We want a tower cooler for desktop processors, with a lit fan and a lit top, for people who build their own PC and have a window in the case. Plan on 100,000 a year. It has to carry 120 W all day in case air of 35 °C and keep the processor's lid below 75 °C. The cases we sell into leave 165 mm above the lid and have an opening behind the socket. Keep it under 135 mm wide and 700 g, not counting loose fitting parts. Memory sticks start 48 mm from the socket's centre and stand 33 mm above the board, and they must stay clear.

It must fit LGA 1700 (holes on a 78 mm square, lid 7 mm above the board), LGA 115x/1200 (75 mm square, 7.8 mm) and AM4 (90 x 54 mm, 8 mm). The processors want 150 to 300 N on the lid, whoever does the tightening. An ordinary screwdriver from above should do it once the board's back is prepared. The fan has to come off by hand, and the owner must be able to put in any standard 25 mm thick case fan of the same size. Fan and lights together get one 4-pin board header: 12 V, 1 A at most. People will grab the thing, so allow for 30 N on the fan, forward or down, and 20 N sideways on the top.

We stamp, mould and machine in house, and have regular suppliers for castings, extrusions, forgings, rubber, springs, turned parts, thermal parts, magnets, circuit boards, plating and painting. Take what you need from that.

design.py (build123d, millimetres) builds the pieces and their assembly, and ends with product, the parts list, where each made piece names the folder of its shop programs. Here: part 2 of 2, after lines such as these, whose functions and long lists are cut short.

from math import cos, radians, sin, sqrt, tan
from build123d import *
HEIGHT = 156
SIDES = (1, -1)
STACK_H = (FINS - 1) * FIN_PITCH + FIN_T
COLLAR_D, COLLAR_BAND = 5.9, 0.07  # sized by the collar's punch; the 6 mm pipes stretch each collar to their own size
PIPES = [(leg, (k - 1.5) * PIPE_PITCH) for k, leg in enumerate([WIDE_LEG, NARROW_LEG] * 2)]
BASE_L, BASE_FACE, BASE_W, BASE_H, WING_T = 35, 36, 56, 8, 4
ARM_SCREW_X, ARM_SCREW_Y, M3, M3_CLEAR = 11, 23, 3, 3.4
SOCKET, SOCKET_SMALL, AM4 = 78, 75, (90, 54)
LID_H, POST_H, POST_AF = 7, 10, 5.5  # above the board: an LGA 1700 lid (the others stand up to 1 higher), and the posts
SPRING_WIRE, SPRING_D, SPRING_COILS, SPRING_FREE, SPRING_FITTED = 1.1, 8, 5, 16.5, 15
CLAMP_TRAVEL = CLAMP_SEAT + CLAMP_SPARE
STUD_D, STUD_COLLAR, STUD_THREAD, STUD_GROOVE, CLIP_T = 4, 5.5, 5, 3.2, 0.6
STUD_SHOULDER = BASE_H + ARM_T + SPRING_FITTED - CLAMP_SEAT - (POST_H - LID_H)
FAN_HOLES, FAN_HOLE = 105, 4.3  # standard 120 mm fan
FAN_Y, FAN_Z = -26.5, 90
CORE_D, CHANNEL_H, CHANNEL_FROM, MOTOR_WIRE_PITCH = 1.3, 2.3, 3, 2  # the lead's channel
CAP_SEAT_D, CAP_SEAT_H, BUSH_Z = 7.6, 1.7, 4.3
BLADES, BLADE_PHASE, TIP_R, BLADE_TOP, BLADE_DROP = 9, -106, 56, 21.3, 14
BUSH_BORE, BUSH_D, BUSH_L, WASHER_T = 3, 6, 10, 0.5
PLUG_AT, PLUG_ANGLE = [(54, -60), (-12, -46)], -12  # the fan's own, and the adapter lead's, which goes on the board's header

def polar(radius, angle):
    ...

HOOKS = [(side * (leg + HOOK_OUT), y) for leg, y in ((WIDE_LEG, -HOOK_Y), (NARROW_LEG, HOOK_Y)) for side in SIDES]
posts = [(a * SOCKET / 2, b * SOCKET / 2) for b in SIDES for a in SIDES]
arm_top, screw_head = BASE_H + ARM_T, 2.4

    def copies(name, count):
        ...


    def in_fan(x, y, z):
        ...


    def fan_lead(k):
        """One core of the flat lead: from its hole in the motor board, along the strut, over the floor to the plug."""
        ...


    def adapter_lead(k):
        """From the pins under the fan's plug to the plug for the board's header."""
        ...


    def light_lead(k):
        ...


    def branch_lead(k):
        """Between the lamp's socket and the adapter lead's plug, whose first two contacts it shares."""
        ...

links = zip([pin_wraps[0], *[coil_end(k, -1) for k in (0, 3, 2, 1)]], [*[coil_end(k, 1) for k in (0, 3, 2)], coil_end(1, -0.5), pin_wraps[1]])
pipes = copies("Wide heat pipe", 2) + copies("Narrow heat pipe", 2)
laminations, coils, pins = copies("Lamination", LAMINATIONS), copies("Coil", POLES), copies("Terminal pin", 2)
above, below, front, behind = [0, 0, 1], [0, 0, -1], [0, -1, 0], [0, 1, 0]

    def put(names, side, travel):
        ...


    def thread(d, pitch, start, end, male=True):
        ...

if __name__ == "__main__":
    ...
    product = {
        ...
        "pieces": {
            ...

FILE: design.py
            "Lamination": {"folder": "lamination", "material": "electrical steel M400-50A", "finish": "steel"},  # the strip comes with its insulating coat
            "Insulator": {"folder": "insulator", "material": "PA6", "finish": "white plastic"},
            "Impeller": {"folder": "impeller", "material": "PC", "finish": "#e4e2f0 translucent plastic"},
            "Shaft": {"folder": "shaft", "material": "stainless steel 420", "finish": "stainless steel"},
            "Yoke": {"folder": "yoke", "material": "steel DC01", "finish": "zinc steel"},
            "Bearing cap": {"folder": "bearing_cap", "material": "rubber NBR", "finish": "black rubber"},
            "Label": {"folder": "label", "material": "PET", "finish": "#26232b plastic"},
            "Fan bracket": {"folder": "fan_bracket", "material": "ABS", "finish": "#38373f plastic"},
            "Damper": {"folder": "damper", "material": "rubber EPDM", "finish": "black rubber"},  # 40 Shore A
            "Wide heat pipe": {"bought": "heat pipe 6 x 363, sintered wick, 40 W, bent to a U of 84", "material": "copper", "finish": "copper", "grams": 36},
            "Narrow heat pipe": {"bought": "heat pipe 6 x 356, sintered wick, 40 W, bent to a U of 72", "material": "copper", "finish": "copper", "grams": 35},
            "Arm screw": {"bought": "ISO7045 M3x8"},
            "Post screw": {"bought": "ISO7045 M3x10"},
            "Post": {"bought": "hexagon standoff M3 x 10, female-female, 5.5 across flats, brass", "material": "brass", "finish": "brass", "grams": 1.76,
                     "threads": thread(M3, 0.5, 0, POST_H, male=False)},
            "Spacer": {"bought": "round spacer M3 x 3, bore 3.2, outside 6, nylon", "material": "PA6", "finish": "white plastic", "grams": 0.07},
            "Lock washer": {"bought": "spring lock washer M3, DIN 127 B, 3.1 x 6.2 x 0.8", "material": "zinc steel", "finish": "zinc steel", "grams": 0.11},
            "Board screw": {"bought": "TAPPING 2.2x6.5"},
            "Clip": {"bought": "DIN6799 3.2"},
            # The spring screws go into the posts, once these and the backplate are on the computer's board
            "Spring screw": {"bought": "shoulder screw 4 x 19, M3, with a spring collar and a clip groove", "material": "steel", "finish": "nickel", "grams": 3, "hosted": True,
                             "threads": thread(M3, 0.5, -STUD_SHOULDER, -STUD_SHOULDER - STUD_THREAD)},
            "Cover screw": {"bought": "countersunk tapping screw ISO 7050 2.9 x 9.5", "material": "steel", "finish": "nickel", "grams": 0.5, "threads": thread(2.9, -1.1, -1.3, -9.5)},
            # The rear flange is only 3.2 thick and the tips stand through it; that thread strips at about 1,000 N, and the fan weighs 1.5
            "Fan screw": {"bought": "thread-forming fan screw 4.8 x 8, low pan head", "material": "steel", "finish": "nickel", "grams": 1.4, "threads": thread(4.8, -1.6, 0, -8)},
            "Sleeve bearing": {"bought": "sintered bronze bush 3 x 6 x 10", "material": "sintered bronze, oil-soaked", "finish": "bronze", "grams": 1.4},
            "Thrust washer": {"bought": "ptfe washer M3, 3.2 x 7 x 0.5", "material": "ptfe", "finish": "white plastic", "grams": 0.03},
            "Split washer": {"bought": "split retaining washer 2.2 x 5 x 0.5, nylon", "material": "PA6", "finish": "white plastic", "grams": 0.02, "flexible": True},
            "Magnet ring": {"bought": "bonded ferrite magnet ring 31.7 x 28.8 x 10, 4 poles", "material": "bonded ferrite", "finish": "dark grey plastic", "grams": 5},
            "Coil": {"bought": "enamelled copper wire 0.13, 220 turns, 7.5 ohms", "material": "copper", "finish": "copper", "grams": 0.7},
            "Terminal pin": {"bought": "knurled terminal pin 1 x 10, tinned brass", "material": "brass", "finish": "tin", "grams": 0.06},
            "Fan plug": {"bought": "fan plug 12 V, 4 ways, 2.54 pitch", "material": "PA6", "finish": "#38373f plastic", "grams": 1},
            "Adapter socket": {"bought": "fan extension socket 12 V 1 A, 4 pins, 2.54 pitch", "material": "PA6", "finish": "#38373f plastic", "grams": 0.8},
            "Lamp socket": {"bought": "wire-to-wire connector 12 V 1 A, 2 ways, 1.25 pitch", "material": "PA6", "finish": "black plastic", "grams": 0.3},
            "Lamp plug": {"bought": "wire-to-wire connector 12 V 1 A, 2 ways, 1.25 pitch", "material": "PA6", "finish": "black plastic", "grams": 0.1},
        },
        "bodies": {
            "sink": ["Base-1"],
            "rotor": ["Impeller-1", "Shaft-1", "Yoke-1", "Magnet ring-1", "Label-1", "Split washer-1"],
            **{f"screw {k}": [f"Spring screw-{k}", f"Clip-{k}"] for k in (1, 2, 3, 4)},
        },
        "joins": [  # pads, dampers and labels are self-adhesive
            *[[pipe, name, "press"] for pipe in pipes for name in ("Base-1", "Fin stack-1")],
            *[[f"Clip-{k}", f"Spring screw-{k}", "snap"] for k in (1, 2, 3, 4)],
            ["Diffuser-1", "Fin stack-1", "snap"],
            *[[name, "Fin stack-1", "snap"] for name in copies("Fan bracket", 2)],
            *[[name, "Fan frame-1", "glue"] for name in (*copies("Corner pad", 4), "Label-2", *laminations)],
            *[[f"Damper-{k}", f"Fan bracket-{(k + 1) // 2}", "glue"] for k in (1, 2, 3, 4)],
            ["Sleeve bearing-1", "Fan frame-1", "press"],
            ["Bearing cap-1", "Fan frame-1", "press"],
            *[[name, half, "tie"] for name in coils for half in copies("Insulator", 2)],
            *[[name, "Insulator-1", "press"] for name in pins],
            *[[name, "Motor board-1", "solder"] for name in pins],
            ["Impeller-1", "Shaft-1", "overmould"],
            ["Yoke-1", "Impeller-1", "glue"],
            ["Magnet ring-1", "Yoke-1", "glue"],
            ["Label-1", "Impeller-1", "glue"],
            ["Split washer-1", "Shaft-1", "snap"],  # it lies loose in its groove and need not turn with the shaft
        ],
        "joints": [
            {"name": "fan", "type": "hinge", "on": "sink", "moves": "rotor", "at": in_fan(0, 0, BUSH_Z + BUSH_L / 2), "axis": front},
            # A spring screw turns as it runs into its post, which stops it at CLAMP_SEAT; only its travel in the arm is given
            *[{"name": f"clamp {k}", "type": "slide", "on": "sink", "moves": f"screw {k}", "at": [x, y, BASE_H], "axis": below, "range": [0, CLAMP_TRAVEL]}
              for k, (x, y) in enumerate(posts, 1)],
        ],
        "stops": [{"joint": f"clamp {k}", "at": at, "between": [f"{name}-{k}", f"Mounting arm-{(k + 1) // 2}"]}
                  for k in (1, 2, 3, 4) for name, at in (("Clip", 0), ("Spring screw", CLAMP_TRAVEL))],
        "springs": [{"copy": f"Clamp spring-{k}", "from": ["sink", [x, y, arm_top]], "to": [f"screw {k}", [x, y, arm_top + SPRING_FITTED]]} for k, (x, y) in enumerate(posts, 1)],
        "cables": [
            *[{"d": CORE_D, "finish": "black rubber", "through": [["sink", *stop] for stop in lead(k)]} for lead in (fan_lead, adapter_lead) for k in range(4)],  # ground, 12 V, speed, PWM
            *[{"d": 1, "finish": "black rubber", "through": [["sink", *stop] for stop in lead(k)]} for lead in (light_lead, branch_lead) for k in range(2)],  # ground, 12 V
            *[{"d": 0.15, "finish": "copper", "through": [["sink", a, behind], ["sink", b, front]]} for a, b in links],  # one wire, wound on the poles in alternate senses
        ],
        "order": [
            {"put": ["Base-1"]},
            put(pipes, below, 160),  # pressed flat in their grooves; the contact face is then skimmed
            put("Fin stack-1", above, 120),  # one fin a stroke, about 70 N a leg, with the bends in a jig on which the first fin stops
            *[step for k in (1, 2) for step in (
                {"group": f"arm {k}", "steps": [
                    {"put": [f"Mounting arm-{k}"]},
                    put([f"Clamp spring-{2 * k - 1}", f"Clamp spring-{2 * k}"], above, 20),
                    put([f"Spring screw-{2 * k - 1}", f"Spring screw-{2 * k}"], above, 30),
                    put([f"Clip-{2 * k - 1}", f"Clip-{2 * k}"], [-1, 0, 0], 10)]},
                put(f"@arm {k}", behind if k == 1 else front, 40))],
            put(copies("Lock washer", 4), below, 10),
            put(copies("Arm screw", 4), below, 20),  # from below, so the user can change the arms and move the spring screws over
            {"group": "lamp", "steps": [{"put": ["Diffuser-1"]}, put("Light board-1", below, 15), put(copies("Board screw", 2), below, 15)]},
            put("@lamp", above, 20),  # its plug drops down the spare collars
            put("Top cover-1", above, 20),
            put(copies("Cover screw", 2), above, 15),

            {"group": "fan", "steps": [
                {"put": ["Fan frame-1"]},
                put("Sleeve bearing-1", behind, 25),
                {"group": "stator", "steps": [
                    {"put": ["Insulator-1"]},
                    *[put(name, front, 10) for name in laminations],
                    put("Insulator-2", front, 10),
                    put(pins, behind, 12),
                    {"put": coils, "in_place": "wound"},
                    put("Motor board-1", behind, 10)]},
                put("@stator", front, 30),
                put("Thrust washer-1", front, 15),
                # The impeller is moulded round the shaft, not pushed on, and the rotor is then balanced
                {"group": "rotor", "steps": [{"put": ["Shaft-1"]}, put("Impeller-1", front, 25), put("Yoke-1", behind, 25), put("Magnet ring-1", behind, 20), put("Label-1", front, 5)]},
                put("@rotor", front, 30),
                put("Split washer-1", behind, 10),
                put("Bearing cap-1", behind, 5),
                put("Label-2", behind, 5),
                put(copies("Corner pad", 4), front, 5),
                put(copies("Fan bracket", 2), behind, 25),
                put(copies("Fan screw", 4), behind, 25),
                put(copies("Damper", 4), behind, 25)]},
            put("@fan", front, 30),  # the user unclips it to reach the front spring screws
            put(["Fan plug-2", "Adapter socket-1"], front, 20),  # the adapter lead; the lamp's socket comes on its branch
            put("Fan plug-1", [*polar(1, PLUG_ANGLE), 0], 20),  # the fan's own, onto the adapter lead's pins
            put(["Lamp socket-1", "Lamp plug-1"], [1, 0, 0], 20),
            {"group": "kit", "steps": [
                {"put": ["Backplate-1"]}, put(copies("Post screw", 4), below, 15), put(copies("Spacer", 4), above, 15), put(copies("Post", 4), above, 15)]},
            put("@kit", above, 20),
            put(copies("AM4 arm", 2), above, 10),
        ],
        "show": [{"light": True, "seconds": 1}, {"move": {"fan": 360}, "seconds": 1.5}, {"move": {"fan": 2160}, "seconds": 3.5, "steady": True}],
        "tolerances": {"Fin stack": {"features": [{"at": [side * leg, y, STACK_H / 2], "size": [-COLLAR_BAND / 2, COLLAR_BAND / 2]} for leg, y in PIPES for side in SIDES]}},
        "stands": False,
        "beside": ["Backplate-1", *copies("Post screw", 4), *copies("Spacer", 4), *copies("Post", 4), *copies("AM4 arm", 2)],
        "mounted": ["Base-1"],  # it lies on the processor, and the posts hold it by the spring screws

        # Without the kit that lies beside it, the cooler is 120 wide and weighs about 640 g
        "spec": {"volts": 12, "watts": 4, "size": [None, None, HEIGHT], "grams": 750, "mates": [["Fan frame-1", f"holes {FAN_HOLES}"], ["Backplate-1", f"holes {SOCKET}"]],
                 "loads": [{"on": "Top cover-1", "newtons": 20, "way": front}, *[{"on": "Fan frame-1", "newtons": 30, "way": way} for way in (front, below)]],  # three times its weight; a hand
                 "flows": [{"of": "air", "in": in_fan(0, 40, BLADE_TOP + 1), "out": [*HOOKS[-1], FAN_Z]}]},
    }
